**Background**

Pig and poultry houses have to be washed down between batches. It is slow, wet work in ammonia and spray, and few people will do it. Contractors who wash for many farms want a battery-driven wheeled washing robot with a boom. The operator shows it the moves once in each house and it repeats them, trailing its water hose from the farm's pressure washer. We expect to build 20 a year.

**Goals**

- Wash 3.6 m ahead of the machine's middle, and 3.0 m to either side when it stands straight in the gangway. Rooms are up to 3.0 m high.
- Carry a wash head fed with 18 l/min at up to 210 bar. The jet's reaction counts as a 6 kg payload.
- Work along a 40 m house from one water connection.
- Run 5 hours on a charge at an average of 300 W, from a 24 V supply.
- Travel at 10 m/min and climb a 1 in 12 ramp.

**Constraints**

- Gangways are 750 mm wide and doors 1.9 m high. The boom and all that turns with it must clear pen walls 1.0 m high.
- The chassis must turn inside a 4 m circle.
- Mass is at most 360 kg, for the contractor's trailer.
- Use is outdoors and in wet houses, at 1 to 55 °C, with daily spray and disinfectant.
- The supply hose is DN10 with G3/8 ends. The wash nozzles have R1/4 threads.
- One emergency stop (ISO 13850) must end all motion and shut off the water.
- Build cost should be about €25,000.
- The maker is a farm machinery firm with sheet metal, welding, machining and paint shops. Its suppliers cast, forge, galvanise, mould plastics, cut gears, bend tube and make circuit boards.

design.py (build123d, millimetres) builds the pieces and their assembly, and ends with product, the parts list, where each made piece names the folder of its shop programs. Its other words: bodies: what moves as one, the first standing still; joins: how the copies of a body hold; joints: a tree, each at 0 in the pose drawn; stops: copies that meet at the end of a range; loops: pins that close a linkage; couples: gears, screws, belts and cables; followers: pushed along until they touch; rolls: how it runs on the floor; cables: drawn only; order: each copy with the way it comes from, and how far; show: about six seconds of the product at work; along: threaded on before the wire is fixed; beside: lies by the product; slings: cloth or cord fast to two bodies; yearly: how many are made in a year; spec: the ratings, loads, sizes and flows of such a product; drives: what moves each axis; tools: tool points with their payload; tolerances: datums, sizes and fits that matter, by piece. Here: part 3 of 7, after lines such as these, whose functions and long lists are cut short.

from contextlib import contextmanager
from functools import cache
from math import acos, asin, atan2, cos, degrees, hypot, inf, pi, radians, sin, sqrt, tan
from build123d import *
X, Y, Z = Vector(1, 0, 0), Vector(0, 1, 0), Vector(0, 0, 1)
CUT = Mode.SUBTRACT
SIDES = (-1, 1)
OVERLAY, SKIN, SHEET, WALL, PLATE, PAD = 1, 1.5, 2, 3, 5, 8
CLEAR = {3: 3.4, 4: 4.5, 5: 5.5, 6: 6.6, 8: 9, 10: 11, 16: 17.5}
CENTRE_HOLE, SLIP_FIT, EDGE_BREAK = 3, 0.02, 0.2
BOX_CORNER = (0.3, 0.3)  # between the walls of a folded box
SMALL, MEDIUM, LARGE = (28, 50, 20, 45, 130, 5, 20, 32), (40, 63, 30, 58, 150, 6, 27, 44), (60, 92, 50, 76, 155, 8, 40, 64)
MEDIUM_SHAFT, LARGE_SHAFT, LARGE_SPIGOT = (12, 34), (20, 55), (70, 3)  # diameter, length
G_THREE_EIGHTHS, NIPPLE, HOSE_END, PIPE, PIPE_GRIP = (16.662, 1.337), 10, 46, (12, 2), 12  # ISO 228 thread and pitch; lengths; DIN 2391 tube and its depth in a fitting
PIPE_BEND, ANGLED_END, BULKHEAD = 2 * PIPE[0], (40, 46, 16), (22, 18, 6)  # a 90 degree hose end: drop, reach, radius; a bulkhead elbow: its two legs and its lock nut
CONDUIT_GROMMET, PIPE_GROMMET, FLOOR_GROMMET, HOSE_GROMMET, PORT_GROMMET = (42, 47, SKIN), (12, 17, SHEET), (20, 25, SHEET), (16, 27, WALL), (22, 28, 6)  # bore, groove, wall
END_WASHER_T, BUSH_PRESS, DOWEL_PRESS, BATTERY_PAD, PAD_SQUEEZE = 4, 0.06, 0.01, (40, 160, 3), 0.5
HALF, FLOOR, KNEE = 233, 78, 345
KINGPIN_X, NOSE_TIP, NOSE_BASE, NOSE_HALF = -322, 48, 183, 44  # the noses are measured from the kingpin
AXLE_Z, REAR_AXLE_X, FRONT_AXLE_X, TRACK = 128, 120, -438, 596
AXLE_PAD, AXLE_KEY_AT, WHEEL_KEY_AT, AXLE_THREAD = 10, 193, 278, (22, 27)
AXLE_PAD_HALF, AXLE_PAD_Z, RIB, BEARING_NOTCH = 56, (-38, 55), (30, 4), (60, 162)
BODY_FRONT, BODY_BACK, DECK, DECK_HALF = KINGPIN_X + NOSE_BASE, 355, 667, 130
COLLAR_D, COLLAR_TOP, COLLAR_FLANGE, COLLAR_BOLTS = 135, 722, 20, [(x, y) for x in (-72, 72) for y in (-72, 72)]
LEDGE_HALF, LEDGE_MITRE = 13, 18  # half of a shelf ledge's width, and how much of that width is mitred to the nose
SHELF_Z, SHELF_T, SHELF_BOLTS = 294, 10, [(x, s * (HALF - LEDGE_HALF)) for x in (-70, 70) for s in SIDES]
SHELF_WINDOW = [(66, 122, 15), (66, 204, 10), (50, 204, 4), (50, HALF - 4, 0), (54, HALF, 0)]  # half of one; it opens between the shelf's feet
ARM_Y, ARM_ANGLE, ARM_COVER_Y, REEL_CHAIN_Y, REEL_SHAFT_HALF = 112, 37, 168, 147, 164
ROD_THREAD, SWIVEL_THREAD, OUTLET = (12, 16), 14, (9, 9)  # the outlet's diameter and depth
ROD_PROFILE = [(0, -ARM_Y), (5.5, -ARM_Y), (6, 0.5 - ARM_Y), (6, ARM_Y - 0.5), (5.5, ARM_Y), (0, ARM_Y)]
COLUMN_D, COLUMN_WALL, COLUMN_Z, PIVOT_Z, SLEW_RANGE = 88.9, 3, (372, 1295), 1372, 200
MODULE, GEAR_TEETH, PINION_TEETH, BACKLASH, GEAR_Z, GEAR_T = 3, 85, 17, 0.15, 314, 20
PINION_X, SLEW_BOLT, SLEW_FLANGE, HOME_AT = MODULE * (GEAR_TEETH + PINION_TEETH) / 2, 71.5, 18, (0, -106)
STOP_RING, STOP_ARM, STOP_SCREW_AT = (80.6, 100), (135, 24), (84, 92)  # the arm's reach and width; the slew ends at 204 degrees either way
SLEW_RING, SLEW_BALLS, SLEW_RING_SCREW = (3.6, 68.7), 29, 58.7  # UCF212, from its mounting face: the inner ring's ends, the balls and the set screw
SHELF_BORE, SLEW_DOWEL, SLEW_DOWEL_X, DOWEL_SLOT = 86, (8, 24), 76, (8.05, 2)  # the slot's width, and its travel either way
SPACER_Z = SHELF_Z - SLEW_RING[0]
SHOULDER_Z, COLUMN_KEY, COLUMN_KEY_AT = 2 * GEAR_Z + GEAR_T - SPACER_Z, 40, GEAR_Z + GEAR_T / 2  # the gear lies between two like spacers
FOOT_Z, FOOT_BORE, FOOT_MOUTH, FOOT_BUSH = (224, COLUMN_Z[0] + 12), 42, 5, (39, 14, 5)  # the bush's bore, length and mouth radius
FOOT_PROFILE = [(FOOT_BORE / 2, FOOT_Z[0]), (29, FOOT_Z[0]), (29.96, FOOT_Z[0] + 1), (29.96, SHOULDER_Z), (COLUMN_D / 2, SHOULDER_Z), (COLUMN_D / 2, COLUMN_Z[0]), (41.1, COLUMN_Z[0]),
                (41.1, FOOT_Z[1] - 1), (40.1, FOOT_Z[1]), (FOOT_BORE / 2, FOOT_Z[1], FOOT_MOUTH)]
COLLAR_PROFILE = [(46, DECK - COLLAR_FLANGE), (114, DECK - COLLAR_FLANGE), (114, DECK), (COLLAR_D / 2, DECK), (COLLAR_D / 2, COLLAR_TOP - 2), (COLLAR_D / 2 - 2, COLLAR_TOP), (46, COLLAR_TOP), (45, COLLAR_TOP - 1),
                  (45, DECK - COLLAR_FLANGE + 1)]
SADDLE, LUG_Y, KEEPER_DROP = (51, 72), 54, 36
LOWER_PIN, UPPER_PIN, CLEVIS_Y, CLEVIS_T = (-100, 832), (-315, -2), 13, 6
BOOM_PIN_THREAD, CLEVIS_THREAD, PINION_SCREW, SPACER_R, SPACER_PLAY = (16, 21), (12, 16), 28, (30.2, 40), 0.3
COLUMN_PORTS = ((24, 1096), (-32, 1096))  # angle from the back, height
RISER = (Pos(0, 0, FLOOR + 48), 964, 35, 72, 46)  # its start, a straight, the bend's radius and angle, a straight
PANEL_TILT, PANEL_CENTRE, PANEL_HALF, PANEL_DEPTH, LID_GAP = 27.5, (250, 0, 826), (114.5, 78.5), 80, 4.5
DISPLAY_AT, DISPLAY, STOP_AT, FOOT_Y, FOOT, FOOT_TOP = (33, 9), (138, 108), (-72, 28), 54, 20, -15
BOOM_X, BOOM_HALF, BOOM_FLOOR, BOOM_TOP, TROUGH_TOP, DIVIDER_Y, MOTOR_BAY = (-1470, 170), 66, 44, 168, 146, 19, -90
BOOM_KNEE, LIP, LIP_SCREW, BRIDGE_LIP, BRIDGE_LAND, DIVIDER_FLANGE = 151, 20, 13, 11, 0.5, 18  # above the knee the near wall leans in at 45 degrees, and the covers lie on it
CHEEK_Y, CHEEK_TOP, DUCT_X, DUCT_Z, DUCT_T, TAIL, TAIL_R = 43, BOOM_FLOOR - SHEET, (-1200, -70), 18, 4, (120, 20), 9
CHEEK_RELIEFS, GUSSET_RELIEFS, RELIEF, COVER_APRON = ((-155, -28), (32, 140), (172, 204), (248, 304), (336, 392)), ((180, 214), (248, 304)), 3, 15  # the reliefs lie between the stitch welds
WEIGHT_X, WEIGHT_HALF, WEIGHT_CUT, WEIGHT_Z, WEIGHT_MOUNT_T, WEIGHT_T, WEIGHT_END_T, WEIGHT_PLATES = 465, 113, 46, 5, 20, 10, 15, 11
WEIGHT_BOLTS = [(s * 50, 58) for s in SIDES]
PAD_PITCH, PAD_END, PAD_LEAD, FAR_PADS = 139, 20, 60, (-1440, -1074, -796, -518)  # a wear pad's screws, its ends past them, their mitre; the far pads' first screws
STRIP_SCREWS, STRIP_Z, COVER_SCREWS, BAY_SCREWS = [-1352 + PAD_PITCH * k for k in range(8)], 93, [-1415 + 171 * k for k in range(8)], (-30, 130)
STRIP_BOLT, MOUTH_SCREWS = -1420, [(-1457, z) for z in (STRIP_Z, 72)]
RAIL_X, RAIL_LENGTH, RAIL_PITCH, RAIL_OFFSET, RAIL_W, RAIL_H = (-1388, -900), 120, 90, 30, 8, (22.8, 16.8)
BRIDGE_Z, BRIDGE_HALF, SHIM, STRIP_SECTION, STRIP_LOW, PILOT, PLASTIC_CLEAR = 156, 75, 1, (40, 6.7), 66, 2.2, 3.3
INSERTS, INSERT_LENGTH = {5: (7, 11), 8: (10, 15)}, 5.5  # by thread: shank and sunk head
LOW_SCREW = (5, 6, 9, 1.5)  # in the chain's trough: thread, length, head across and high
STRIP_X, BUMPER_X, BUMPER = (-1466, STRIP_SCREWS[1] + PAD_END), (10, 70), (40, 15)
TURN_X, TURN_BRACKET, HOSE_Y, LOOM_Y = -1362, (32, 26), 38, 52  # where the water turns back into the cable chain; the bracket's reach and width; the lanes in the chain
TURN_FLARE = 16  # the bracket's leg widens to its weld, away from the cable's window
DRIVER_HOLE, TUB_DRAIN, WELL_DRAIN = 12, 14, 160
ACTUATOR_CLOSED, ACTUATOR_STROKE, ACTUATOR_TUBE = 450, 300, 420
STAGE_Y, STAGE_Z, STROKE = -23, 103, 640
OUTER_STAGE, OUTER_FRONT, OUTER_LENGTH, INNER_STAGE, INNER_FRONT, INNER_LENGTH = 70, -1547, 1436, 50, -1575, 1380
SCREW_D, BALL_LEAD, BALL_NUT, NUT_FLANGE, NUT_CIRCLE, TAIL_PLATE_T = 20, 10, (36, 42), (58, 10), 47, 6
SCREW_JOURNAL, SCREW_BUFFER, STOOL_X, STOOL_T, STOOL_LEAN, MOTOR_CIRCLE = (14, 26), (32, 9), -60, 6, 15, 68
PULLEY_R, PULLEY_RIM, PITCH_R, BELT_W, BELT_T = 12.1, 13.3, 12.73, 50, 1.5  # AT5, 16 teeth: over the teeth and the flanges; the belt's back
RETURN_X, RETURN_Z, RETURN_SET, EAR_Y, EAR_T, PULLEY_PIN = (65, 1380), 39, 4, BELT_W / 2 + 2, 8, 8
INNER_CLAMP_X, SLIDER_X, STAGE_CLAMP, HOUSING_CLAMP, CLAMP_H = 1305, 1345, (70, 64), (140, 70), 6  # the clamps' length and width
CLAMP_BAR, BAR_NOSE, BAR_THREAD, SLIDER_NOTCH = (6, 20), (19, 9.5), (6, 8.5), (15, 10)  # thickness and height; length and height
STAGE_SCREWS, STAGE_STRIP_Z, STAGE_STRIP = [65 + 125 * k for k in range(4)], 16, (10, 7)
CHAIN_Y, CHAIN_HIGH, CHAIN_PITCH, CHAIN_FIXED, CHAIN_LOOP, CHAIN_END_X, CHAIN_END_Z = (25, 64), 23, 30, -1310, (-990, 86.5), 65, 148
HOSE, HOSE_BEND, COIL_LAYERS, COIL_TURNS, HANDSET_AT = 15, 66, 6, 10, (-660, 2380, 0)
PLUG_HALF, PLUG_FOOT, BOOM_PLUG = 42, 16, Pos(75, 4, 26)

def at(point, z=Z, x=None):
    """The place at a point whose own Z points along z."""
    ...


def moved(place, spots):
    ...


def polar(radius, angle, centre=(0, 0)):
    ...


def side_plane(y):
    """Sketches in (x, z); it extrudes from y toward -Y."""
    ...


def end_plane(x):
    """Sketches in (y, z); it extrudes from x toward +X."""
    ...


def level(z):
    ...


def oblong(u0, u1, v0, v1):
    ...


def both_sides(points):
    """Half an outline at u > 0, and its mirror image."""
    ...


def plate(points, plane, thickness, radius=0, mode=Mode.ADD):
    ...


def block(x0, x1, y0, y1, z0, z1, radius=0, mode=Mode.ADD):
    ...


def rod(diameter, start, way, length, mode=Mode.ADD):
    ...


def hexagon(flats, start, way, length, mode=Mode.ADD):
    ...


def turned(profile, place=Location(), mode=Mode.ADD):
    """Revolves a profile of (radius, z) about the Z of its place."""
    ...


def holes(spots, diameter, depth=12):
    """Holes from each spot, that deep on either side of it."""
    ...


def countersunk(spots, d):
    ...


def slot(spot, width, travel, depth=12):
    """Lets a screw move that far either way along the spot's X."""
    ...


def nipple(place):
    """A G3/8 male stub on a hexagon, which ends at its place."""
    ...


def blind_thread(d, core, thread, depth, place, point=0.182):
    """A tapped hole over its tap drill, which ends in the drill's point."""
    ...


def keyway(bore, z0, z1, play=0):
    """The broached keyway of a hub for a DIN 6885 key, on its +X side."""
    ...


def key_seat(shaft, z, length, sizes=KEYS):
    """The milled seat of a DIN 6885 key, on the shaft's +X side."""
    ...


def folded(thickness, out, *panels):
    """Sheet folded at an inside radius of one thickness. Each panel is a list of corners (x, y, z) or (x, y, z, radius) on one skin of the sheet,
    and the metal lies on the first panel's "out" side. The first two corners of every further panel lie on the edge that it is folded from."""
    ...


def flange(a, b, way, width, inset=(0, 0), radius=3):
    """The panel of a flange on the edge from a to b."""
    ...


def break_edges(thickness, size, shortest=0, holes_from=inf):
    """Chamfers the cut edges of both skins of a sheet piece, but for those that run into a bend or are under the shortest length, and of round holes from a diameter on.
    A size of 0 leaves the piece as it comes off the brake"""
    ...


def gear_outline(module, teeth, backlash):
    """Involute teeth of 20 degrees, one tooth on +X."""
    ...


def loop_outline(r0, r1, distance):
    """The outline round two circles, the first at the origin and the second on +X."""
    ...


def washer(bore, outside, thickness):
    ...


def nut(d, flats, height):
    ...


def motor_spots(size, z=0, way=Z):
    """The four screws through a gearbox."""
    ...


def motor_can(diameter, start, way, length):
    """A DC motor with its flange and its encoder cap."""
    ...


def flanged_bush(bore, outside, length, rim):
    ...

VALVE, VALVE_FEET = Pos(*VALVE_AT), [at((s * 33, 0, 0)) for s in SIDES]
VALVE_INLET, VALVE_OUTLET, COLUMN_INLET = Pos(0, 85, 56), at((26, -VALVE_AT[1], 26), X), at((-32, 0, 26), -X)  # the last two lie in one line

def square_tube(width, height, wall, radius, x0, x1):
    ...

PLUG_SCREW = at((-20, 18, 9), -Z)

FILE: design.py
@cache
def make_guide_rod():
    with BuildPart() as part:
        turned(ROD_PROFILE)
        for s in SIDES:
            blind_thread(6, 5, *ROD_THREAD, at((0, 0, s * ARM_Y), Z * s))
    return part.part


PANEL = at(PANEL_CENTRE, (cos(radians(PANEL_TILT)), 0, sin(radians(PANEL_TILT))), Y)
LID_SPOTS = [at((s * (PANEL_HALF[0] - 6), 0, 0)) for s in SIDES] + [at((0, s * (PANEL_HALF[1] - 6), 0)) for s in SIDES]
DISPLAY_STUDS = [Pos(a * (DISPLAY[0] / 2 - 7), b * (DISPLAY[1] / 2 - 7)) for a in SIDES for b in SIDES]
PANEL_PORT, RIM_T, SEAL_GAP = (0, 25, -PANEL_DEPTH), 4, 0.8 * SHEET
SLEW_MOTOR = at((PINION_X, 0, SHELF_Z), -Z, Y)
SLEW_BEARING_SPOTS = [at((a * SLEW_BOLT, b * SLEW_BOLT, 0)) for a in SIDES for b in SIDES]
SLEW_STOPS, HOME_DOG = [Pos(s * STOP_SCREW_AT[0], STOP_SCREW_AT[1], SHELF_Z + SHELF_T) for s in SIDES], at((*HOME_AT, 0), -Z)
SLEW_DOWELS = [Pos(s * SLEW_DOWEL_X, 0, SHELF_Z) for s in SIDES]
SLEW_SEAT = at((0, 0, SHELF_Z), -Z, -X)


def slew_race(room, z0, z1):
    ring, balls, (low, high) = 37 + room, 46 + room, (SLEW_BALLS + s * (8 + room) for s in SIDES)
    return [(0, z0), (ring, z0), (ring, low), (balls, low), (balls, high), (ring, high), (ring, z1), (0, z1)]


@cache
def make_shelf_ledge(edge=EDGE_BREAK):
    """It runs from the axle rib into the corner of the nose, so that the column's side thrust does not bend the tub's wall"""
    back, mitre = REAR_AXLE_X + AXLE_PAD_HALF + RIB[1] + 2, LEDGE_MITRE * (NOSE_BASE - NOSE_TIP) / (HALF - NOSE_HALF)
    with BuildPart() as part:
        plate([(back, -LEDGE_HALF), (back, LEDGE_HALF), (BODY_FRONT, LEDGE_HALF), (BODY_FRONT - mitre, LEDGE_HALF - LEDGE_MITRE), (BODY_FRONT - mitre, -LEDGE_HALF)], Plane.XY, PAD, 2)
        holes([Pos(x, 0) for x, y in SHELF_BOLTS[::2]], 8)
        break_edges(PAD, edge)
    return part.part


def shelf_blank(stock):
    """With that much metal left in the gearmotor's seat."""
    with BuildPart() as part:
        half = [(-96, HALF - 1), (96, HALF - 1), (96, 54), (230, 54)]
        plate(half + [(x, -y) for x, y in reversed(half)], level(SHELF_Z), SHELF_T, 8)
        for s in SIDES:
            plate(both_sides([(x, s * y, radius) for x, y, radius in SHELF_WINDOW]), level(SHELF_Z), SHELF_T, mode=CUT)
        holes([SLEW_SEAT], SHELF_BORE)
        holes([SLEW_MOTOR], LARGE_SPIGOT[0] - 2 * stock)
        countersunk(moved(Pos(0, 0, SHELF_Z + SHELF_T), SLEW_BEARING_SPOTS), 16)
        holes(moved(SLEW_MOTOR, motor_spots(LARGE)), 8)
        holes([Pos(x, y, SHELF_Z) for x, y in SHELF_BOLTS], CLEAR[8])
        holes([Pos(*HOME_AT, SHELF_Z)], 12)
        holes(SLEW_STOPS, 8)
    return part.part


@cache
def make_slew_shelf():
    """Carries the column's bearing and its gearmotor. The seat of the gearmotor's spigot and the reamed hole for the bearing's nearer dowel set the gears' centre distance.
    The far dowel lies in a slot that points at that hole, so the dowels' pitch may scatter"""
    with BuildPart() as part:
        add(shelf_blank(0))
        slot(SLEW_DOWELS[0], *DOWEL_SLOT)
        holes(SLEW_DOWELS[1:], SLEW_DOWEL[0])
    return part.part


@cache
def make_slew_dowel():
    return dowel(*SLEW_DOWEL)


@cache
def make_slew_bearing():
    """A four-bolt flange unit UCF212."""
    with BuildPart() as part:
        block(-87.5, 87.5, -87.5, 87.5, 0, SLEW_FLANGE, 16)
        turned([(0, 0), (66, 0), (62, 48, 4), (0, 48)])
        turned(slew_race(0.04, -1, 50), mode=CUT)
        rod(100, (0, 0, 0), Z, SLEW_BALLS - 13, CUT)
        holes(moved(SLEW_SEAT.inverse(), SLEW_DOWELS), SLEW_DOWEL[0] - DOWEL_PRESS, SLEW_DOWEL[1] - SHELF_T)  # ISO 2338 m6 in H7; blind, so the dowels cannot drop
        holes(SLEW_BEARING_SPOTS, 19, 20)
    return part.part


@cache
def make_slew_bearing_ring():
    with BuildPart() as part:
        turned(slew_race(0, *SLEW_RING))
        holes([Location()], 60, 70)
        rod(5, (0, 0, SLEW_RING_SCREW), X, 40, CUT)
    return part.part


@cache
def make_gear_spacer():
    with BuildPart() as part:
        turned(oblong(*SPACER_R, 0, GEAR_Z - SPACER_Z))
        keyway(60, 0, GEAR_Z - SPACER_Z, SPACER_PLAY)
    return part.part


GEAR_SPOKES, GEAR_WINDOW = 6, [(48, -16, 10), (104, -48, 14), (122, 0, 90), (104, 48, 14), (48, 16, 10)]


def gear_blank(rim, bore):
    with BuildPart() as part:
        extrude(rim, amount=GEAR_T, dir=Z)
        for k in range(GEAR_SPOKES):
            plate(GEAR_WINDOW, Plane.XY.rotated((0, 0, 360 * k / GEAR_SPOKES)), GEAR_T, mode=CUT)
        holes([Location()], bore, GEAR_T + 1)
    return part.part


@cache
def make_slew_gear():
    with BuildPart() as part:
        add(gear_blank(gear_outline(MODULE, GEAR_TEETH, BACKLASH), 60))
        for z, way in ((0, -Z), (GEAR_T, Z)):
            turned([(0, 0), (31, 0), (29, -2), (0, -2)], at((0, 0, z), way), CUT)
        keyway(60, 0, GEAR_T)
        holes([HOME_DOG], 8, GEAR_T + 1)
    return part.part


@cache
def make_stop_ring():
    """Lies loose round the gear's spacer. The dog under the gear carries its arm to one stop screw or the other, so that the column
    goes more than a turn and no further; that dog is also the one flag that the home switch sees"""
    (bore, outside), (reach, width) = STOP_RING, STOP_ARM
    with BuildPart() as part:
        rod(outside, (0, 0, 0), Z, PAD)
        block(-width / 2, width / 2, 0, reach, 0, PAD, 4)
        holes([Location()], bore)
    return part.part


@cache
def make_slew_pinion():
    with BuildPart() as part:
        extrude(Pos(0, 0, -2) * gear_outline(MODULE, PINION_TEETH, BACKLASH), amount=24, dir=Z)
        rod(36, (0, 0, 22), Z, 12)
        holes([Location()], LARGE_SHAFT[0], 40)
        keyway(LARGE_SHAFT[0], -2, 34)
        rod(5, (0, 0, PINION_SCREW), -X, 20, CUT)
    return part.part


@cache
def make_collar():
    """The column's upper plain bearing."""
    with BuildPart() as part:
        turned(COLLAR_PROFILE)
        holes([Pos(x, y, DECK) for x, y in COLLAR_BOLTS], CLEAR[8], COLLAR_FLANGE + 1)
    return part.part

@cache
def make_column_foot():
    with BuildPart() as part:
        turned(FOOT_PROFILE)
        key_seat(60, COLUMN_KEY_AT, COLUMN_KEY)
    return part.part


@cache
def make_foot_bush():
    """Keeps the cables off the foot's bore"""
    (bore, length, mouth), seat = FOOT_BUSH, (FOOT_BORE + BUSH_PRESS) / 2
    with BuildPart() as part:
        turned([(bore / 2, -length, 0.6), (seat - 0.5, -length), (seat, 1 - length), (seat, 0), (seat + mouth, 0), (seat + mouth, mouth, 1), (bore / 2, mouth, mouth)])
    return part.part


def column_port(angle, z, radius=COLUMN_D / 2):
    return (*polar(radius, angle), z)


def pipe_end(start, first, radius, angle, second):
    """On a tube that leaves its start along Z, with one bend toward X between two straights."""
    return start * Pos(radius, 0, first) * Rot(0, angle, 0) * Pos(-radius, 0, second)


def pipe(start, first, radius, angle, second):
    with BuildSketch(mode=Mode.PRIVATE) as section:
        Circle(PIPE[0] / 2)
        Circle(PIPE[0] / 2 - PIPE[1], mode=CUT)
    ring = section.face()
    extrude(start * ring, amount=first)
    revolve(start * Pos(0, 0, first) * ring, Axis((start * Pos(radius, 0, first)).position, Plane(start).y_dir), angle)
    if second:
        extrude(pipe_end(start, first, radius, angle, 0) * ring, amount=second)


def pipe_runs(corners):
    """A tube through corners, as runs of one bend each: the last straight of one run is the first of the next."""
    corners, runs = [Vector(corner) for corner in corners], []
    start = corners[0]
    for corner, beyond in zip(corners[1:], corners[2:]):
        way, onward = (corner - start).normalized(), (beyond - corner).normalized()
        angle = way.get_angle(onward)
        back = PIPE_BEND * tan(radians(angle) / 2)
        runs.append((at(start, way, onward - way * way.dot(onward)), (corner - start).length - back, PIPE_BEND, angle, (beyond - corner).length - back if beyond is corners[-1] else 0))
        start = corner + onward * back
    return runs


def bent_pipe(corners):
    with BuildPart() as part:
        for run in pipe_runs(corners):
            pipe(*run)
    return part.part


RISER_PORT = pipe_end(*RISER[:4], 20)


@cache
def make_column_tube():
    with BuildPart() as part:
        turned(oblong(COLUMN_D / 2 - COLUMN_WALL, COLUMN_D / 2, *COLUMN_Z))
        for angle, z in COLUMN_PORTS:
            holes([at(column_port(angle, z), (*polar(1, angle), 0))], PORT_GROMMET[1])
        holes([RISER_PORT], PIPE[0] + 0.2)
    return part.part


@cache
def make_riser():
    """Takes the water up the column, where a hose has no room to bend"""
    with BuildPart() as part:
        pipe(*RISER)
    return part.part


COUPLING_NIPPLE = Pos(0, 0, 14)


@cache
def make_tube_coupling():
    """A cutting-ring fitting on a tube that ends at z = 0."""
    with BuildPart() as part:
        hexagon(22, (0, 0, -PIPE_GRIP), Z, PIPE_GRIP + 2)
        rod(17, (0, 0, 0), Z, 5)
        nipple(COUPLING_NIPPLE)
        rod(PIPE[0], (0, 0, 0), -Z, PIPE_GRIP, CUT)
        holes([Location()], 8, 30)
    return part.part


def in_port(place):
    """Where a tube ends whose coupling is screwed into a port."""
    return place * at(COUPLING_NIPPLE.position, -Z)


VALVE_PIPE = [in_port(VALVE * VALVE_OUTLET), in_port(Pos(0, 0, FLOOR) * COLUMN_INLET)]
VALVE_PIPE_LENGTH = (VALVE_PIPE[1].position - VALVE_PIPE[0].position).length


@cache
def make_valve_pipe():
    """Straight from the valve to the column's swivel; the valve slides in slots to suit it"""
    return round_tube(*PIPE, -VALVE_PIPE_LENGTH, 0)


@cache
def make_hose_end():
    """A G3/8 swivel nut with its crimped ferrule, as it sits on a nipple."""
    with BuildPart() as part:
        hexagon(22, (0, 0, 2), Z, 14)
        turned([(0, 16), (7, 16), (7, 19), (10, 19, 1), (10, HOSE_END, 1), (0, HOSE_END)])
        rod(G_THREE_EIGHTHS[0], (0, 0, 2), Z, NIPPLE, CUT)
        rod(HOSE + 0.1, (0, 0, HOSE_END), -Z, 26, CUT)
        holes([Location()], 7, HOSE_END + 1)
    return part.part


ANGLED_MOUTH = at((ANGLED_END[1], 0, ANGLED_END[0]), X)


@cache
def make_angled_hose_end():
    """The same nut and ferrule, on a swept bend toward X"""
    drop, reach, radius = ANGLED_END
    with BuildPart() as part:
        pipe(Pos(0, 0, NIPPLE + 2), drop - radius - NIPPLE - 2, radius, 90, reach - radius - 26)
        add(Pos(0, 0, 2) * nut(PIPE[0], 22, 14))
        rod(G_THREE_EIGHTHS[0], (0, 0, 2), Z, NIPPLE, CUT)
        turned([(PIPE[0] / 2, -28), (10, -28, 1), (10, 0, 1), ((HOSE + 0.1) / 2, 0), ((HOSE + 0.1) / 2, -26), (PIPE[0] / 2, -26)], ANGLED_MOUTH)
    return part.part


BULKHEAD_NIPPLE = at((BULKHEAD[1], 0, -BULKHEAD[0]), X)


@cache
def make_bulkhead_elbow():
    """Its long leg passes the bracket and the lock nut, and takes a hose's nut at z = 0"""
    leg, side, lock = BULKHEAD
    with BuildPart() as part:
        block(-11, 11, -11, 11, -leg - 11, -lock - WALL, 2)
        rod(G_THREE_EIGHTHS[0], (0, 0, -leg), Z, leg + NIPPLE + 2)
        rod(G_THREE_EIGHTHS[0], (10, 0, -leg), X, side + 2)
        rod(7, (0, 0, -leg - 4), Z, leg + NIPPLE + 6, CUT)
        rod(6.5, (0, 0, -leg), X, side + NIPPLE + 2, CUT)
    return part.part


@cache
def make_bulkhead_nut():
    return nut(G_THREE_EIGHTHS[0], 22, BULKHEAD[2])


@cache
def make_saddle():
    with BuildPart() as part:
        top = [(x, y, COLUMN_Z[1]) for x, y in oblong(-SADDLE[0], SADDLE[0], -SADDLE[1], SADDLE[1])]
        folded(PLATE, Z, top, flange(top[1], top[2], -Z, 20), flange(top[3], top[0], -Z, 20))
    return part.part


@cache
def make_saddle_gusset():
    with BuildPart() as part:
        r, z = COLUMN_D / 2, COLUMN_Z[1]
        plate([(r, z), (SADDLE[1] - 2, z), (SADDLE[1] - 2, z - 8, 2), (r + 6, z - 62, 2), (r, z - 62)], end_plane(-PLATE / 2), PLATE)
    return part.part


@cache
def make_pivot_lug():
    with BuildPart() as part:
        foot = COLUMN_Z[1] + PLATE - PIVOT_Z
        plate([(-42, foot), (42, foot), (42, foot + 14, 6), (18, 24, 22), (-18, 24, 22), (-42, foot + 14, 6)], side_plane(0), PAD)
        holes([at((0, 0, 0), Y)], 20)
        holes([at((0, 0, -KEEPER_DROP), Y)], 8)
    return part.part


@cache
def make_keeper():
    with BuildPart() as part:
        extrude(loop_outline(16, 12, KEEPER_DROP), amount=PLATE, dir=Z)
        holes([Location(), Pos(KEEPER_DROP, 0)], CLEAR[8])
    return part.part


PIN_HALF = LUG_Y + PAD
BOOM_PIN_PROFILE = [(0, -PIN_HALF), (9, -PIN_HALF), (9.98, 1 - PIN_HALF), (9.98, PIN_HALF - 1), (9, PIN_HALF), (0, PIN_HALF)]
CLEVIS_HALF = CLEVIS_Y + CLEVIS_T
CLEVIS_PIN_PROFILE = [(0, -CLEVIS_HALF - 0.3), (5.5, -CLEVIS_HALF - 0.3), (5.97, 0.2 - CLEVIS_HALF), (5.97, CLEVIS_HALF), (9, CLEVIS_HALF), (9, CLEVIS_HALF + 3.5), (8.5, CLEVIS_HALF + 4), (0, CLEVIS_HALF + 4)]


@cache
def make_boom_pin():
    with BuildPart() as part:
        turned(BOOM_PIN_PROFILE)
        for s in SIDES:
            blind_thread(8, 6.8, *BOOM_PIN_THREAD, at((0, 0, s * PIN_HALF), Z * s))
    return part.part


@cache
def make_clevis_pin():
    with BuildPart() as part:
        turned(CLEVIS_PIN_PROFILE)
        blind_thread(6, 5, *CLEVIS_THREAD, at((0, 0, -CLEVIS_HALF - 0.3), -Z))
    return part.part


@cache
def make_column_lug():
    with BuildPart() as part:
        x, z = LOWER_PIN
        root = -sqrt((COLUMN_D / 2) ** 2 - CLEVIS_Y ** 2)
        plate([(root, z + 22), (x - 30, z + 12, 16), (root - 6, z - 86, 2), (root, z - 86)], side_plane(0), CLEVIS_T)
        holes([at((x, 0, z), Y)], 12)
    return part.part


@cache
def make_panel_box(edge=EDGE_BREAK):
    """Its four corner seams and their reliefs are welded watertight and ground flush; the beads are left out"""
    with BuildPart() as part:
        back = [(x, y, SKIN - PANEL_DEPTH) for x, y in oblong(-PANEL_HALF[0], PANEL_HALF[0], -PANEL_HALF[1], PANEL_HALF[1])]
        folded(SKIN, -Z, back, *(flange(back[k - 1], back[k], Z, PANEL_DEPTH - 2 * SKIN, BOX_CORNER, 0) for k in range(4)))
        holes([Pos(*PANEL_PORT)], 16.2)
        break_edges(SKIN, edge, PANEL_DEPTH)
    return part.part


def panel_frame(z, thickness, hole):
    x, y = PANEL_HALF
    with BuildPart() as part:
        block(-x, x, -y, y, z, z + thickness, 1)
        block(12 - x, x - 12, 12 - y, y - 12, z, z + thickness, 4, CUT)
        holes(LID_SPOTS, hole)
    return part.part


@cache
def make_panel_rim():
    return panel_frame(-SKIN - SEAL_GAP - RIM_T, RIM_T, 4)


@cache
def make_panel_seal():
    """It hugs the screws, and the lid stops on the box's edge when it is squeezed by a fifth"""
    return panel_frame(-SKIN - SEAL_GAP, SHEET, 4)


@cache
def make_panel_lid(edge=EDGE_BREAK):
    with BuildPart() as part:
        x, y = (v + LID_GAP for v in PANEL_HALF)
        face = [(u, v, -SKIN) for u, v in oblong(-x, x, -y, y)]
        folded(SKIN, Z, face, *(flange(face[k - 1], face[k], -Z, 13, BOX_CORNER, 0) for k in range(4)))
        (u, v), (w, h) = DISPLAY_AT, DISPLAY
        block(u - w / 2 + 13, u + w / 2 - 13, v - h / 2 + 13, v + h / 2 - 13, -3, 1, 1, CUT)
        holes(moved(Pos(u, v), DISPLAY_STUDS), CLEAR[4])
        holes([Pos(*STOP_AT)], 22.3)  # IEC 60947 mounting hole, 22
        holes(LID_SPOTS, CLEAR[4])
        break_edges(SKIN, edge, 4 * SKIN)
    return part.part


def foot_end(z):
    """Where a line down the panel, z out of its face, meets the deck."""
    return (DECK + WALL - PANEL_CENTRE[2] - z * sin(radians(PANEL_TILT))) / cos(radians(PANEL_TILT))


@cache
def make_panel_foot():
    with BuildPart() as part:
        middle = -PANEL_DEPTH - FOOT / 2
        plate(oblong(-FOOT / 2, FOOT / 2, middle - FOOT / 2, middle + FOOT / 2), side_plane(FOOT_TOP), 140, 4)
        plate(oblong(SHEET - FOOT / 2, FOOT / 2 - SHEET, middle - FOOT / 2 + SHEET, middle + FOOT / 2 - SHEET), side_plane(FOOT_TOP), 140, 2, CUT)
        plate([(foot_end(z), z) for z in (-70, -110)] + [(-200, -110), (-200, -70)], end_plane(-FOOT), 2 * FOOT, mode=CUT)
    return part.part


@cache
def make_display():
    """A 4 inch touch panel with four keys, held in the lid by four studs."""
    w, h = DISPLAY[0] / 2, DISPLAY[1] / 2
    with BuildPart() as part:
        block(-w, w, -h, h, 0, 4, 4)
        block(13.5 - w, w - 13.5, 13.5 - h, h - 13.5, -34, 0, 1)
        for spot in DISPLAY_STUDS:
            rod(4, spot.position, -Z, 8)
        block(-48, 48, -14, 42, 3, 4, 1, CUT)
        for x in (-33, -11, 11, 33):
            block(x - 7, x + 7, -36, -24, 4, 4.8, 2)
    return part.part


@cache
def make_stop_button():
    with BuildPart() as part:
        turned([(0, -44), (10.5, -44), (10.5, -12), (11, -12), (11, 0), (15, 0), (15, 7), (13, 9), (13, 18), (19, 20), (19, 38, 5), (0, 40)])
    return part.part


@cache
def make_handset():
    """The teaching handset with its two sticks."""
    with BuildPart() as part:
        block(-95, 95, -36, 36, 0, 54, 8)
        for s in SIDES:
            turned([(0, 54), (17, 54), (8, 72), (5, 76), (9, 112, 5), (0, 114)], Pos(s * 58, 0))
            rod(16, (s * 16, 0, 54), Z, 8)
        rod(18, (0, -36, 18), -Y, 18)
    return part.part


def boom_side_spots(places, z, y):
    return [at((x, y, z), Y if y > 0 else -Y) for x in places]


def slots(spots, width, fixed=0):
    """Slots along X, with one round hole: the plastic behind them grows with heat."""
    for k, spot in enumerate(spots):
        if k == fixed:
            holes([spot], width, 6)
        else:
            slot(spot, width, 2, 6)


def rail_spots(z, way, stations=RAIL_X):
    return [at((x + hole.position.X, y, z), way) for x, y in RAIL_PLACES if x in stations for hole in RAIL_HOLES]


MOTOR_PORT = Pos(142, 28, BOOM_FLOOR - SHEET)
NEAR_PADS, FAR_PAD_SCREWS = STRIP_SCREWS[2::2], [x + along for x in FAR_PADS for along in (0, PAD_PITCH)]
COVER_TOP_SPOTS = [at((x, DIVIDER_Y - 11, BOOM_TOP + OVERLAY)) for x in COVER_SCREWS if all(abs(x - bridge) > BRIDGE_HALF for bridge in RAIL_X)]
MOUTH_SPOTS = [at((x, -BOOM_HALF - SHEET, z), -Y) for x, z in MOUTH_SCREWS]
RAIL_PLACES = [(x, STAGE_Y + s * RAIL_OFFSET) for x in RAIL_X for s in SIDES]
RAIL_HOLES = [Pos(s * RAIL_PITCH / 2, 0, 0) for s in SIDES]
BAR_PLACES, BAR_SPOTS = [Rot(0, 0, turn) * Pos(0, (INNER_STAGE + CLAMP_BAR[0]) / 2, 0) for turn in (0, 180)], [Pos(x, 0, 0) for x in (-27, -9, 9, 27)]
BAR_BOLTS = [at((x, CLAMP_BAR[0] / 2, -13), Y) for x in (-18, 18)]
STAGE_CLAMP_SPOTS, HOUSING_CLAMP_SPOTS = [bar * spot for bar in BAR_PLACES for spot in BAR_SPOTS], [at((x, s * RAIL_OFFSET, 0)) for x in (-60, 12, 60) for s in SIDES]
BRIDGE_RAIL_SPOTS = [Pos(0, s * RAIL_OFFSET, 0) * hole for s in SIDES for hole in RAIL_HOLES]
BRIDGE_SPOTS = HOUSING_CLAMP_SPOTS + BRIDGE_RAIL_SPOTS
CHAIN_SCREW = at((CHAIN_FIXED + 15, BOOM_HALF + SHEET, BOOM_FLOOR + CHAIN_HIGH / 2), Y)
TELESCOPE_MOTOR = at((STOOL_X, STAGE_Y, STAGE_Z), X, Z)
TELESCOPE_SPOTS, STOOL_WAY = [at((*polar(MOTOR_CIRCLE / 2, 45 - STOOL_LEAN + 90 * k), 0), -Z) for k in range(4)], Vector(0, *polar(1, 90 - STOOL_LEAN))
WATER_TURN = Pos(TURN_X, HOSE_Y, BOOM_FLOOR + CHAIN_HIGH / 2 - ANGLED_END[0])
BRIDGE_TOE, LIP_WAY, RIDGE = BRIDGE_Z + BRIDGE_LAND - BOOM_KNEE - BOOM_HALF - STAGE_Y, (Y + Z).normalized(), BOOM_HALF + BOOM_KNEE - BOOM_TOP + SHEET * sqrt(2)
SKIRT_SPOTS = boom_side_spots(BAY_SCREWS, TROUGH_TOP - 9, BOOM_HALF + SHEET + OVERLAY)
BRIDGE_NOTCH = (-32, 3, BRIDGE_TOE - 4, BRIDGE_TOE + 9.5)  # for the tip of the cover's screw


def lip_spots(places, out=0):
    """The screws in the near wall's leaning lip, so far out from its inside."""
    normal = X.cross(LIP_WAY)
    return [at(Vector(x, -BOOM_HALF, BOOM_KNEE) + LIP_WAY * LIP_SCREW + normal * out, normal) for x in places]


@cache
def make_boom_housing(edge=EDGE_BREAK):
    with BuildPart() as part:
        x0, x1 = BOOM_X
        floor = [(x, y, BOOM_FLOOR) for x, y in oblong(x0, x1, -BOOM_HALF, BOOM_HALF)]
        near = flange(floor[0], floor[1], Z, BOOM_KNEE - BOOM_FLOOR, radius=0)
        far = flange(floor[2], floor[3], Z, TROUGH_TOP - BOOM_FLOOR, radius=0)
        folded(SHEET, -Z, floor, near, far, flange(near[2], near[3], LIP_WAY, LIP))
        for bridge in RAIL_X:  # the lip is cut back to each bridge, but for a tab round the cover's screw
            tab = min(COVER_SCREWS, key=lambda x: abs(x - bridge))
            for span in ((bridge - BRIDGE_HALF - 1, tab - 6), (tab + 6, bridge + BRIDGE_HALF + 1)):
                plate(oblong(*span, BRIDGE_LIP - LIP_SCREW, LIP), Plane(lip_spots([0], -1)[0]), SHEET + 2, mode=CUT)
        holes(boom_side_spots([STRIP_BOLT], STRIP_Z, -BOOM_HALF), CLEAR[8], 4)
        slots(boom_side_spots(STRIP_SCREWS[:2], STRIP_Z, -BOOM_HALF), CLEAR[5], None)
        for x in NEAR_PADS:
            slots(boom_side_spots((x, x + PAD_PITCH), STRIP_Z, -BOOM_HALF), CLEAR[5])
        holes(boom_side_spots(FAR_PAD_SCREWS, STRIP_Z, BOOM_HALF), DRIVER_HOLE, 4)  # for the driver
        holes(lip_spots(COVER_SCREWS + list(BAY_SCREWS)) + SKIRT_SPOTS, 4, 4)
        holes(rail_spots(BOOM_FLOOR, Z) + MOUTH_SPOTS, PLASTIC_CLEAR, 4)
        holes([CHAIN_SCREW], CLEAR[4], 4)
        holes([BOOM_PLUG * PLUG_SCREW], 4)
        holes([Pos(TURN_X, HOSE_Y, BOOM_FLOOR)], 28, 4)  # passes the hose's nut
        block(TURN_X - 66, TURN_X - 26, LOOM_Y - 10, LOOM_Y + 8, BOOM_FLOOR - 4, BOOM_FLOOR + 1, 8, CUT)  # the cable comes up here
        holes([MOTOR_PORT], FLOOR_GROMMET[1], 4)  # for the motor's cable
        break_edges(SHEET, edge, holes_from=DRIVER_HOLE)
    return part.part


@cache
def make_turn_bracket():
    """Holds the water's elbow under the housing, where a spanner has room round all three nuts. A hose could not turn so tightly"""
    (reach, width), z = TURN_BRACKET, WATER_TURN.position.Z - BULKHEAD[2]
    with BuildPart() as part:
        seat = [(TURN_X + x, HOSE_Y + y, z, 6 * (x > 0)) for x, y in oblong(-reach, width / 2, -width / 2, width / 2)]
        a, b, c, d = flange(seat[3], seat[0], Z, CHEEK_TOP - z, radius=0)
        folded(WALL, -Z, seat, [a, b, tuple(Vector(c[:3]) - Y * TURN_FLARE), d])
        holes([WATER_TURN], 17)
    return part.part


@cache
def make_bridge():
    """Welded between the wall's lip, which its bevel lies under, and the divider. Two of them carry the upper rails and the belt's clamp, so the cover holds nothing"""
    far, top = DIVIDER_Y - STAGE_Y, BRIDGE_TOE + PLATE - BRIDGE_LAND
    with BuildPart() as part:
        plate([(BRIDGE_TOE, -PLATE), (far, -PLATE), (far, 0), (top, 0), (BRIDGE_TOE, BRIDGE_LAND - PLATE)], end_plane(-BRIDGE_HALF), 2 * BRIDGE_HALF)
        block(*BRIDGE_NOTCH, -PLATE, 0, 2, CUT)
        countersunk(BRIDGE_SPOTS, 4)
    return part.part


@cache
def make_divider(edge=EDGE_BREAK):
    """Between the stage and the cable chain. The cover is screwed down on its flanges, so that nothing stands into the chain's trough"""
    end, room = MOTOR_BAY - 2, BRIDGE_HALF + 8
    with BuildPart() as part:
        wall, face = [(x, DIVIDER_Y, z) for x, z in oblong(BOOM_X[0], end, BOOM_FLOOR, BOOM_TOP - SHEET)], side_plane(DIVIDER_Y + SHEET)
        spans = ((RAIL_X[0] + room, RAIL_X[1] - room), (RAIL_X[1] + room, end))
        folded(SHEET, Y, wall, *(flange(*((x, DIVIDER_Y, BOOM_TOP - SHEET) for x in span), -Y, DIVIDER_FLANGE) for span in spans))
        for x in FAR_PADS:
            slots(boom_side_spots((x, x + PAD_PITCH), STRIP_Z, DIVIDER_Y), CLEAR[5])
        holes(COVER_TOP_SPOTS, 4, 4)
        for x in (-1280, -1140, -800, -650, -500):
            for z0, z1 in ((BOOM_FLOOR + 10, STRIP_Z - 17), (STRIP_Z + 17, BOOM_TOP - 16)):
                plate(oblong(x, x + 130, z0, z1), face, SHEET, 8, CUT)
        plate(oblong(-340, -120, BOOM_FLOOR + 14, BOOM_TOP - 16), face, SHEET, 15, CUT)
        break_edges(SHEET, edge)
    return part.part


@cache
def make_boom_end():
    with BuildPart() as part:
        plate(both_sides([(BOOM_HALF, BOOM_FLOOR, 2.2), (BOOM_HALF, BOOM_KNEE, 2.2), (BOOM_HALF + BOOM_KNEE - BOOM_TOP, BOOM_TOP, 2.2)]), end_plane(BOOM_X[1] - PLATE), PLATE)
    return part.part


def cover_panels(x0, x1, far):
    """A cover's flat top, and the bevel that lies on the housing's lip."""
    top = [(x, y, BOOM_TOP) for x, y in oblong(x0, x1, -RIDGE, far)]
    return top, flange(top[0], top[1], -LIP_WAY, LIP + 2, radius=1)


@cache
def make_boom_cover(edge=EDGE_BREAK):
    with BuildPart() as part:
        folded(OVERLAY, Z, *cover_panels(BOOM_X[0], MOTOR_BAY - 0.5, DIVIDER_Y + SHEET))
        holes(lip_spots(COVER_SCREWS) + COVER_TOP_SPOTS, CLEAR[4], 4)
        break_edges(OVERLAY, edge)
    return part.part


@cache
def make_motor_cover(edge=EDGE_BREAK):
    with BuildPart() as part:
        top, near = cover_panels(MOTOR_BAY, BOOM_X[1] + 3, RIDGE)
        far = flange(top[2], top[3], Y - Z, (BOOM_HALF + SHEET - RIDGE) * sqrt(2), radius=0)
        folded(OVERLAY, Z, top, near, far, flange(far[2], far[3], -Z, LIP + 2), flange(top[1], top[2], -Z, COVER_APRON, (1.5, 1.5)))
        holes(lip_spots(BAY_SCREWS) + SKIRT_SPOTS, CLEAR[4], 4)
        break_edges(OVERLAY, edge, LIP)
    return part.part


@cache
def make_chain_rail(edge=EDGE_BREAK):
    """Keeps the cable chain in its trough."""
    with BuildPart() as part:
        posts = [p for x in (-1330, -770, -228) for p in ((x, 174), (x, 130), (x + 16, 130), (x + 16, 174))]
        plate(posts[1:-1] + [(-212, 182), (-1330, 182)], side_plane(BOOM_HALF + SHEET + WALL), WALL, 2)
        break_edges(WALL, edge)
    return part.part


@cache
def make_duct(edge=EDGE_BREAK):
    """Carries the hose and the cable forward under the housing."""
    with BuildPart() as part:
        half = CHEEK_Y - DUCT_T
        floor = [(x, y, DUCT_Z) for x, y in oblong(*DUCT_X, -half, half)]
        folded(DUCT_T, -Z, floor, flange(floor[0], floor[1], Z, CHEEK_TOP - DUCT_Z, radius=0), flange(floor[2], floor[3], Z, CHEEK_TOP - DUCT_Z, radius=0))
        block(-1170, -480, -26, 26, DUCT_Z - 5, DUCT_Z + 1, 20, CUT)  # lets water out
        break_edges(DUCT_T, edge)
    return part.part


def weld_reliefs(spans, z):
    for span in spans:
        plate(oblong(*span, z - RELIEF, z + RELIEF), side_plane(0), PLATE, RELIEF - 0.5, CUT)


@cache
def make_cheek(edge=EDGE_BREAK):
    with BuildPart() as part:
        lower = [(-490, 37), (-400, 32, 150), (-345, 10, 30), (-290, 10, 30), (-255, 19, 100), (-150, 19, 300), (-60, -4, 100), (-28, -24, 24), (22, -24, 24), (50, -7, 60), (190, -5, 600), (330, -32, 500), (415, -62, 20), (WEIGHT_X, -62)]
        plate([(-490, CHEEK_TOP), *lower, (WEIGHT_X, CHEEK_TOP)], side_plane(0), PLATE)
        holes([at((0, 0, 0), Y)], 32.2)
        weld_reliefs(CHEEK_RELIEFS, CHEEK_TOP)
        break_edges(PLATE, edge)
    return part.part


BOSS_HALF = LUG_Y - 2
BOSS_PROFILE = [(11.5, -BOSS_HALF), (15.5, -BOSS_HALF), (16, 0.5 - BOSS_HALF), (16, BOSS_HALF - 0.5), (15.5, BOSS_HALF), (11.5, BOSS_HALF)]


@cache
def make_pivot_boss():
    with BuildPart() as part:
        turned(BOSS_PROFILE)
    return part.part


@cache
def make_pivot_bush():
    return flanged_bush(20.06, 23, 20, 30)


@cache
def make_boom_lug():
    with BuildPart() as part:
        x, z = UPPER_PIN
        top = DUCT_Z - DUCT_T
        plate([(x - 50, top), (x - 50, top - 3), (x - 22, top - 7, 30), (x - 8, z - 14, 12), (x + 8, z - 14, 12), (x + 22, top - 7, 30), (x + 50, top - 3), (x + 50, top)], side_plane(0), CLEVIS_T)
        holes([at((x, 0, z), Y)], 12)
    return part.part


@cache
def make_tail_tube():
    with BuildPart() as part:
        square_tube(*TAIL, SHEET, TAIL_R, BOOM_X[1], WEIGHT_X)
    return part.part


@cache
def make_tail_gusset():
    with BuildPart() as part:
        x, z = BOOM_X[1], CHEEK_TOP + TAIL[1]
        plate([(x, z), (x + 222, z), (x + 222, z + 7, 2), (x + 130, z + 16, 200), (x + 40, z + 66, 12), (x, z + 66)], side_plane(0), PLATE)
        plate([(x + 20, z + 14), (x + 102, z + 14), (x + 36, z + 50), (x + 20, z + 50)], side_plane(0), PLATE, 3, CUT)
        weld_reliefs(GUSSET_RELIEFS, z)
    return part.part


def weight_plate(thickness, hole):
    w, c = WEIGHT_HALF, WEIGHT_HALF - WEIGHT_CUT
    plate(both_sides([(c, WEIGHT_Z - w), (w, WEIGHT_Z - c), (w, WEIGHT_Z + c), (c, WEIGHT_Z + w)]), end_plane(0), thickness, 14)
    plate(oblong(-42, 42, WEIGHT_Z + w - 40, WEIGHT_Z + w - 18), end_plane(0), thickness, 8, CUT)  # a handle
    holes([at((0, y, z), X) for y, z in WEIGHT_BOLTS], hole, thickness + 1)


@cache
def make_weight_mount(edge=EDGE_BREAK):
    with BuildPart() as part:
        weight_plate(WEIGHT_MOUNT_T, 16)
        break_edges(WEIGHT_MOUNT_T, edge)
    return part.part


@cache
def make_weight_plate():
    with BuildPart() as part:
        weight_plate(WEIGHT_T, CLEAR[16])
    return part.part


@cache
def make_weight_end(edge=EDGE_BREAK):
    with BuildPart() as part:
        weight_plate(WEIGHT_END_T, CLEAR[16])
        countersunk([at((WEIGHT_END_T, y, z), X) for y, z in WEIGHT_BOLTS], 16)
        break_edges(WEIGHT_END_T, edge)
    return part.part


ACTUATOR_SCREWS = [at((-62, s * 33, z), Y * s) for s in SIDES for z in (-60, -160)]
ACTUATOR_BOX = [(28, -182), (28, -48), (8, -22), (-30, -18), (-84, -32), (-84, -182)]
PISTON = 355


@cache
def make_lift_actuator():
    """The case, hung by its eye: gearbox and motor at the top, the outer tube below."""
    with BuildPart() as part:
        plate(ACTUATOR_BOX, side_plane(32), 64, 3)
        plate([(-12, -24), (12, -24), (12, 12, 12), (-12, 12, 12)], side_plane(CLEVIS_Y - 0.5), 2 * CLEVIS_Y - 1)
        turned([(0, -180), (24, -180), (24, -ACTUATOR_TUBE, 2), (0, -ACTUATOR_TUBE)])
        rod(14, (-66, 0, -182), -Z, 12)
        top = PISTON - ACTUATOR_CLOSED
        turned([(0, top), (20, top), (20, top - ACTUATOR_STROKE - 15), (12.55, top - ACTUATOR_STROKE - 15), (12.55, -ACTUATOR_TUBE), (0, -ACTUATOR_TUBE)], mode=CUT)
        holes([at((0, 0, 0), Y)], 12.05, 14)
        holes(ACTUATOR_SCREWS, 4, 11)
    return part.part


@cache
def make_lift_actuator_rod():
    with BuildPart() as part:
        turned([(0, -14), (12.5, -14, 3), (12.5, PISTON - 15), (19.95, PISTON - 15), (19.95, PISTON), (0, PISTON)])
        holes([at((0, 0, 0), Y)], 12.05, 14)
    return part.part


@cache
def make_actuator_cover(edge=EDGE_BREAK):
    with BuildPart() as part:
        x = -84.5
        face = [(x, y, z) for y, z in oblong(-32, 32, -184, -30)]
        folded(1, -X, face, *([(x, s * 32, -184), (x, s * 32, -30), (-36, s * 32, -18, 2), (-36, s * 32, -184, 2)] for s in SIDES))
        holes(ACTUATOR_SCREWS, CLEAR[4], 3)
        break_edges(1, edge)
    return part.part


def slide_bar(height, hole):
    with BuildPart() as part:
        block(-RAIL_LENGTH / 2, RAIL_LENGTH / 2, -RAIL_W / 2, RAIL_W / 2, 0, height)
        holes(RAIL_HOLES, hole, height + 1)
    return part.part


@cache
def make_slide_rail():
    return slide_bar(RAIL_H[0], PILOT)


@cache
def make_upper_rail():
    return slide_bar(RAIL_H[1], 4)


@cache
def make_mouth_rail():
    """The upper rail at the housing's mouth lies under the belt's clamp"""
    return slide_bar(RAIL_H[1] - CLAMP_H, 4)


@cache
def make_rail_shim():
    """Shims are chosen from 0.5 to 2 mm to suit the tube and the welded housing, and changed for thicker ones as the slides wear"""
    return slide_bar(SHIM, CLEAR[4])


INSERT_DEPTH, PAD_X, PAD_RAMP = STRIP_SECTION[1] - INSERT_LENGTH, (-PAD_END, PAD_PITCH + PAD_END), STRIP_SECTION[1] / 2 * tan(radians(PAD_LEAD))
# The threads and places of the inserts, on the running face
STRIP_INSERTS, PAD_INSERTS = ([(d, at((x, STRIP_SECTION[1], STRIP_Z), Y)) for d, x in row] for row in (zip((8, 5, 5), (STRIP_BOLT, *STRIP_SCREWS)), ((5, 0), (5, PAD_PITCH))))
MOUTH_HOLES = [at((x, STRIP_SECTION[1], z), Y) for x, z in MOUTH_SCREWS]


def lining(span, front_ramp, inserts):
    """Short, so that it grows less with heat than its slots allow, and with ramps for the stage's end.
    Its screws pull on sunk inserts, whose heads lie under the running face"""
    (x0, x1), (height, thickness) = span, STRIP_SECTION
    plate([(x0 - front_ramp, 0), (x1 + PAD_RAMP, 0), (x1 - PAD_RAMP, thickness), (x0 + front_ramp, thickness)], level(STRIP_LOW), height)
    for d, spot in inserts:
        radius = INSERTS[d][1] / 2 + INSERT_DEPTH
        holes([spot], INSERTS[d][0])
        turned([(0, 0), (radius, 0), (0, -radius)], spot, CUT)


def lining_shim(span, inserts):
    block(*span, 0, SHIM, STRIP_LOW, STRIP_LOW + STRIP_SECTION[0])
    for d, spot in inserts:
        holes([spot], CLEAR[d])


def insert(d):
    shank, head = (size / 2 for size in INSERTS[d])
    with BuildPart() as part:
        turned([(d / 2, 0), (head, 0), (shank, shank - head), (shank, -INSERT_LENGTH), (d / 2, -INSERT_LENGTH)], Pos(0, 0, -INSERT_DEPTH))
    return part.part


@cache
def make_wear_strip():
    with BuildPart() as part:
        lining(STRIP_X, 0, STRIP_INSERTS)
        holes(MOUTH_HOLES, PILOT)
    return part.part


@cache
def make_wear_pad():
    with BuildPart() as part:
        lining(PAD_X, PAD_RAMP, PAD_INSERTS)
    return part.part


@cache
def make_insert_m5():
    return insert(5)


@cache
def make_insert_m8():
    return insert(8)


@cache
def make_strip_shim():
    with BuildPart() as part:
        lining_shim(STRIP_X, STRIP_INSERTS)
        holes(MOUTH_HOLES, PLASTIC_CLEAR)
    return part.part


@cache
def make_pad_shim():
    with BuildPart() as part:
        lining_shim(PAD_X, PAD_INSERTS)
    return part.part


@cache
def make_low_screw():
    d, length, across, high = LOW_SCREW
    with BuildPart() as part:
        turned([(0, high), (across / 2, high, 0.6), (across / 2, 0), (d / 2, 0), (d / 2, 0.6 - length), (d / 2 - 0.6, -length), (0, -length)])
        hexagon(0.6 * d, (0, 0, high), -Z, high + 0.5, CUT)
    return part.part


@cache
def make_motor_stool():
    """Welded across the housing, it takes the ball screw's thrust; the gearmotor drops into its slot"""
    wide, top = SCREW_BUFFER[0] / 2 + 1, STAGE_Z + 40
    with BuildPart() as part:
        plate([(-BOOM_HALF, top), (-BOOM_HALF, BOOM_FLOOR, 2.2), (BOOM_HALF, BOOM_FLOOR, 2.2), (BOOM_HALF, STAGE_Z), (STAGE_Y + 24, top)], end_plane(STOOL_X - STOOL_T), STOOL_T)
        slot(at(TELESCOPE_MOTOR.position + STOOL_WAY * 30, X, STOOL_WAY), 2 * wide, 30)
        holes(moved(TELESCOPE_MOTOR, TELESCOPE_SPOTS), CLEAR[6])
    return part.part


# The ball screw lies along Z, from the gearmotor's face
NUT_HOME = OUTER_FRONT + OUTER_LENGTH - STOOL_X
SCREW_ROOT = NUT_HOME + NUT_FLANGE[1] + SCREW_BUFFER[1]
SCREW_TIP, COUPLING_PIN_Z = NUT_HOME - BALL_NUT[1] - STROKE - SCREW_BUFFER[1], SCREW_ROOT + SCREW_JOURNAL[1] / 2
NUT_SPOTS = [Pos(*polar(NUT_CIRCLE / 2, 45 + 90 * k)) for k in range(4)]


def thrust_profile(room):
    return [(0, 0), (12 + room, 0), (12 + room, 14 - room), (20 + room, 14 - room), (20 + room, 30 + room), (0, 30 + room)]

@cache
def make_telescope_gearmotor():
    """Thrust bearings, a planetary stage, the motor and its brake, in line"""
    with BuildPart() as part:
        turned([(0, 0), (40, 0), (40, 16), (36, 16), (36, 36), (31, 36), (31, 62), (0, 62)])
        motor_can(76, (0, 0, 62), Z, 150)
        turned(thrust_profile(0.05), mode=CUT)
        holes(TELESCOPE_SPOTS, 6, 13)
    return part.part


@cache
def make_telescope_gearmotor_output():
    with BuildPart() as part:
        turned(thrust_profile(0))
        turned([(0, 0), (12, 0), (12, -1), (SCREW_BUFFER[0] / 2, -1), (SCREW_BUFFER[0] / 2, SCREW_ROOT), (0, SCREW_ROOT)])
        rod(SCREW_JOURNAL[0], (0, 0, SCREW_ROOT), Z, SCREW_JOURNAL[1] + 1, CUT)
        holes([at((0, 0, COUPLING_PIN_Z), X)], 6, 20)
    return part.part


@cache
def make_ball_screw():
    """Inside both stages; its track is left out"""
    radius, end = (SCREW_JOURNAL[0] - SLIP_FIT) / 2, SCREW_ROOT + SCREW_JOURNAL[1]
    with BuildPart() as part:
        turned([(0, SCREW_TIP), (SCREW_D / 2, SCREW_TIP), (SCREW_D / 2, SCREW_ROOT), (radius, SCREW_ROOT), (radius, end - 1), (radius - 1, end), (0, end)])
        blind_thread(8, 6.8, *AXLE_THREAD, at((0, 0, SCREW_TIP), -Z))
        holes([at((0, 0, COUPLING_PIN_Z), X)], 6, 20)
    return part.part


@cache
def make_ball_nut():
    with BuildPart() as part:
        turned([(0, -BALL_NUT[1]), (BALL_NUT[0] / 2 - 1, -BALL_NUT[1]), (BALL_NUT[0] / 2, 1 - BALL_NUT[1]), (BALL_NUT[0] / 2, 0), (NUT_FLANGE[0] / 2, 0), (NUT_FLANGE[0] / 2, NUT_FLANGE[1]), (0, NUT_FLANGE[1])])
        holes([Location()], SCREW_D + 0.1, 50)
        holes(NUT_SPOTS, CLEAR[6])
    return part.part


@cache
def make_tail_plate():
    """Welded in the middle stage's end, for the ball nut"""
    half = OUTER_STAGE / 2 - SHEET - 0.1
    with BuildPart() as part:
        block(-half, half, -half, half, -TAIL_PLATE_T, 0, 2.5)
        holes([Location()], BALL_NUT[0] + 0.4)
        holes(NUT_SPOTS, 6)
    return part.part


@cache
def make_end_stop():
    """Stretched over the screw."""
    return washer(SCREW_D - 0.5, *SCREW_BUFFER)


@cache
def make_return_pulley():
    """Between two low flanges; the teeth are left out"""
    bore, rim, half = PULLEY_PIN / 2 + 0.02, PULLEY_RIM, BELT_W / 2 + 0.5
    with BuildPart() as part:
        turned([(bore, -half - 1), (rim, -half - 1), (rim, -half), (PULLEY_R, -half), (PULLEY_R, half), (rim, half), (rim, half + 1), (bore, half + 1)])
    return part.part


@cache
def make_return_belt():
    """Cut to length, with both ends in the housing's clamp; drawn endless and without teeth"""
    distance = RETURN_X[1] - RETURN_X[0]
    with BuildPart() as part:
        extrude(loop_outline(PULLEY_R + BELT_T, PULLEY_R + BELT_T, distance) - loop_outline(PULLEY_R, PULLEY_R, distance), amount=BELT_W / 2, dir=Z, both=True)
    return part.part


def belt_clamp(length, width):
    """An open plate that presses the belt's back against its seat, with 14 teeth in mesh for each run; the teeth are left out"""
    block(-length / 2, length / 2, -width / 2, width / 2, 0, CLAMP_H, 2)
    block(-length, length, -BELT_W / 2 - 0.3, BELT_W / 2 + 0.3, 0, BELT_T + 0.5, mode=CUT)


@cache
def make_housing_clamp():
    with BuildPart() as part:
        belt_clamp(*HOUSING_CLAMP)
        holes(HOUSING_CLAMP_SPOTS, 4)
        holes(BRIDGE_RAIL_SPOTS, CLEAR[4])
    return part.part


@cache
def make_stage_clamp():
    with BuildPart() as part:
        belt_clamp(*STAGE_CLAMP)
        countersunk(moved(Pos(0, 0, CLAMP_H), STAGE_CLAMP_SPOTS), 3)
    return part.part


def clamp_bar_blank():
    (thickness, height), (nose, nose_height), half = CLAMP_BAR, BAR_NOSE, STAGE_CLAMP[0] / 2
    with BuildPart() as part:
        plate(both_sides([(half, -height), (half, -nose_height), (half + nose, -nose_height), (half + nose, 0)]), side_plane(thickness / 2), thickness, 1.5)
    return part.part


@cache
def make_clamp_bar():
    """Bolted to each side of the inner stage. It takes the screws of the belt's clamp, and its rear nose carries an upper land of the tail slider"""
    with BuildPart() as part:
        add(clamp_bar_blank())
        countersunk(BAR_BOLTS, 4)
        for spot in BAR_SPOTS:
            blind_thread(3, 2.5, *BAR_THREAD, spot, 0.3)
    return part.part


LINER_SPOTS = [at((x, s * OUTER_STAGE / 2, z), Y * s) for s in SIDES for x, z in ((12, -16), (28, 16))]
SLIDER_SPOTS = [at((15, s * (INNER_STAGE / 2 + 4), 0), Y * s) for s in SIDES]
BUMPER_SPOTS = [at((56, s * 10, -OUTER_STAGE / 2), -Z) for s in SIDES]
STAGE_STRIP_SPOTS = [at((x, s * OUTER_STAGE / 2, STAGE_STRIP_Z), Y * s) for s in SIDES for x in STAGE_SCREWS]
CLAMP_SEAT = Pos(INNER_CLAMP_X, 0, INNER_STAGE / 2)
INNER_STAGE_SPOTS = [at((SLIDER_X + 15, s * INNER_STAGE / 2, 0), Y * s) for s in SIDES] + [CLAMP_SEAT * bar * bolt * Pos(0, 0, -CLAMP_BAR[0]) for bar in BAR_PLACES for bolt in BAR_BOLTS]
WINDOW = (40, 2 * EAR_Y)


@cache
def make_middle_stage(edge=EDGE_BREAK):
    with BuildPart() as part:
        square_tube(OUTER_STAGE, OUTER_STAGE, SHEET, 4, 0, OUTER_LENGTH)
        for x in RETURN_X:
            block(x - WINDOW[0] / 2, x + WINDOW[0] / 2, -WINDOW[1] / 2, WINDOW[1] / 2, 30, 40, 3.5, CUT)
        holes(LINER_SPOTS + STAGE_STRIP_SPOTS, PLASTIC_CLEAR, 4)
        holes(BUMPER_SPOTS, 4, 4)
        break_edges(SHEET, edge)
    return part.part


@cache
def make_stage_strip():
    """Inside the middle stage's side, behind its row of screws; it steadies the inner stage."""
    height, thickness = STAGE_STRIP
    with BuildPart() as part:
        block(STAGE_SCREWS[0] - 15, STAGE_SCREWS[-1] + 15, -thickness / 2, thickness / 2, -height / 2, height / 2)
        holes(boom_side_spots(STAGE_SCREWS, 0, 0), PILOT)
    return part.part


EAR_END, EAR_H = 18, 14


@cache
def make_pulley_ear():
    """A saddle over the end of a pulley's pin. A screw through its end draws the pin along the stage, and tensions the belt"""
    room = PULLEY_PIN / 2 + RETURN_SET
    with BuildPart() as part:
        plate([(-EAR_END, 0), (-room, 0), (-room, PULLEY_PIN + 0.2, 1), (room, PULLEY_PIN + 0.2, 1), (room, 0), (EAR_END, 0), (EAR_END, EAR_H, 3), (-EAR_END, EAR_H, 3)], side_plane(EAR_T / 2), EAR_T)
        holes([at((0, 0, PULLEY_PIN / 2 + 0.05), X)], CLEAR[4], EAR_END + 1)
    return part.part


def dowel(diameter, length):
    with BuildPart() as part:
        r = diameter / 2
        turned([(0, 0), (r - 0.6, 0), (r, 0.6), (r, length - 0.6), (r - 0.6, length), (0, length)])
    return part.part


PULLEY_PIN_HALF, TENSION_SPOTS = EAR_Y + EAR_T + 1, [at((PULLEY_PIN / 2, 0, s * (EAR_Y + EAR_T / 2)), X) for s in SIDES]


@cache
def make_pulley_pin():
    """The raceway of the pulley's needles, hardened and ground"""
    with BuildPart() as part:
        add(Pos(0, 0, -PULLEY_PIN_HALF) * dowel(PULLEY_PIN, 2 * PULLEY_PIN_HALF))
        holes(TENSION_SPOTS, 4)
    return part.part


@cache
def make_coupling_pin():
    return dowel(6, 30)


@cache
def make_inner_stage():
    with BuildPart() as part:
        square_tube(INNER_STAGE, INNER_STAGE, SHEET, 4, 0, INNER_LENGTH)
        holes(INNER_STAGE_SPOTS, CLEAR[4], 4)
    return part.part


LINER, SLIDER = (65.6, 50.8, 38), (65.1, 50.3, 30)  # outside, inside, length; for nominal tubes, and milled to suit each pair as measured
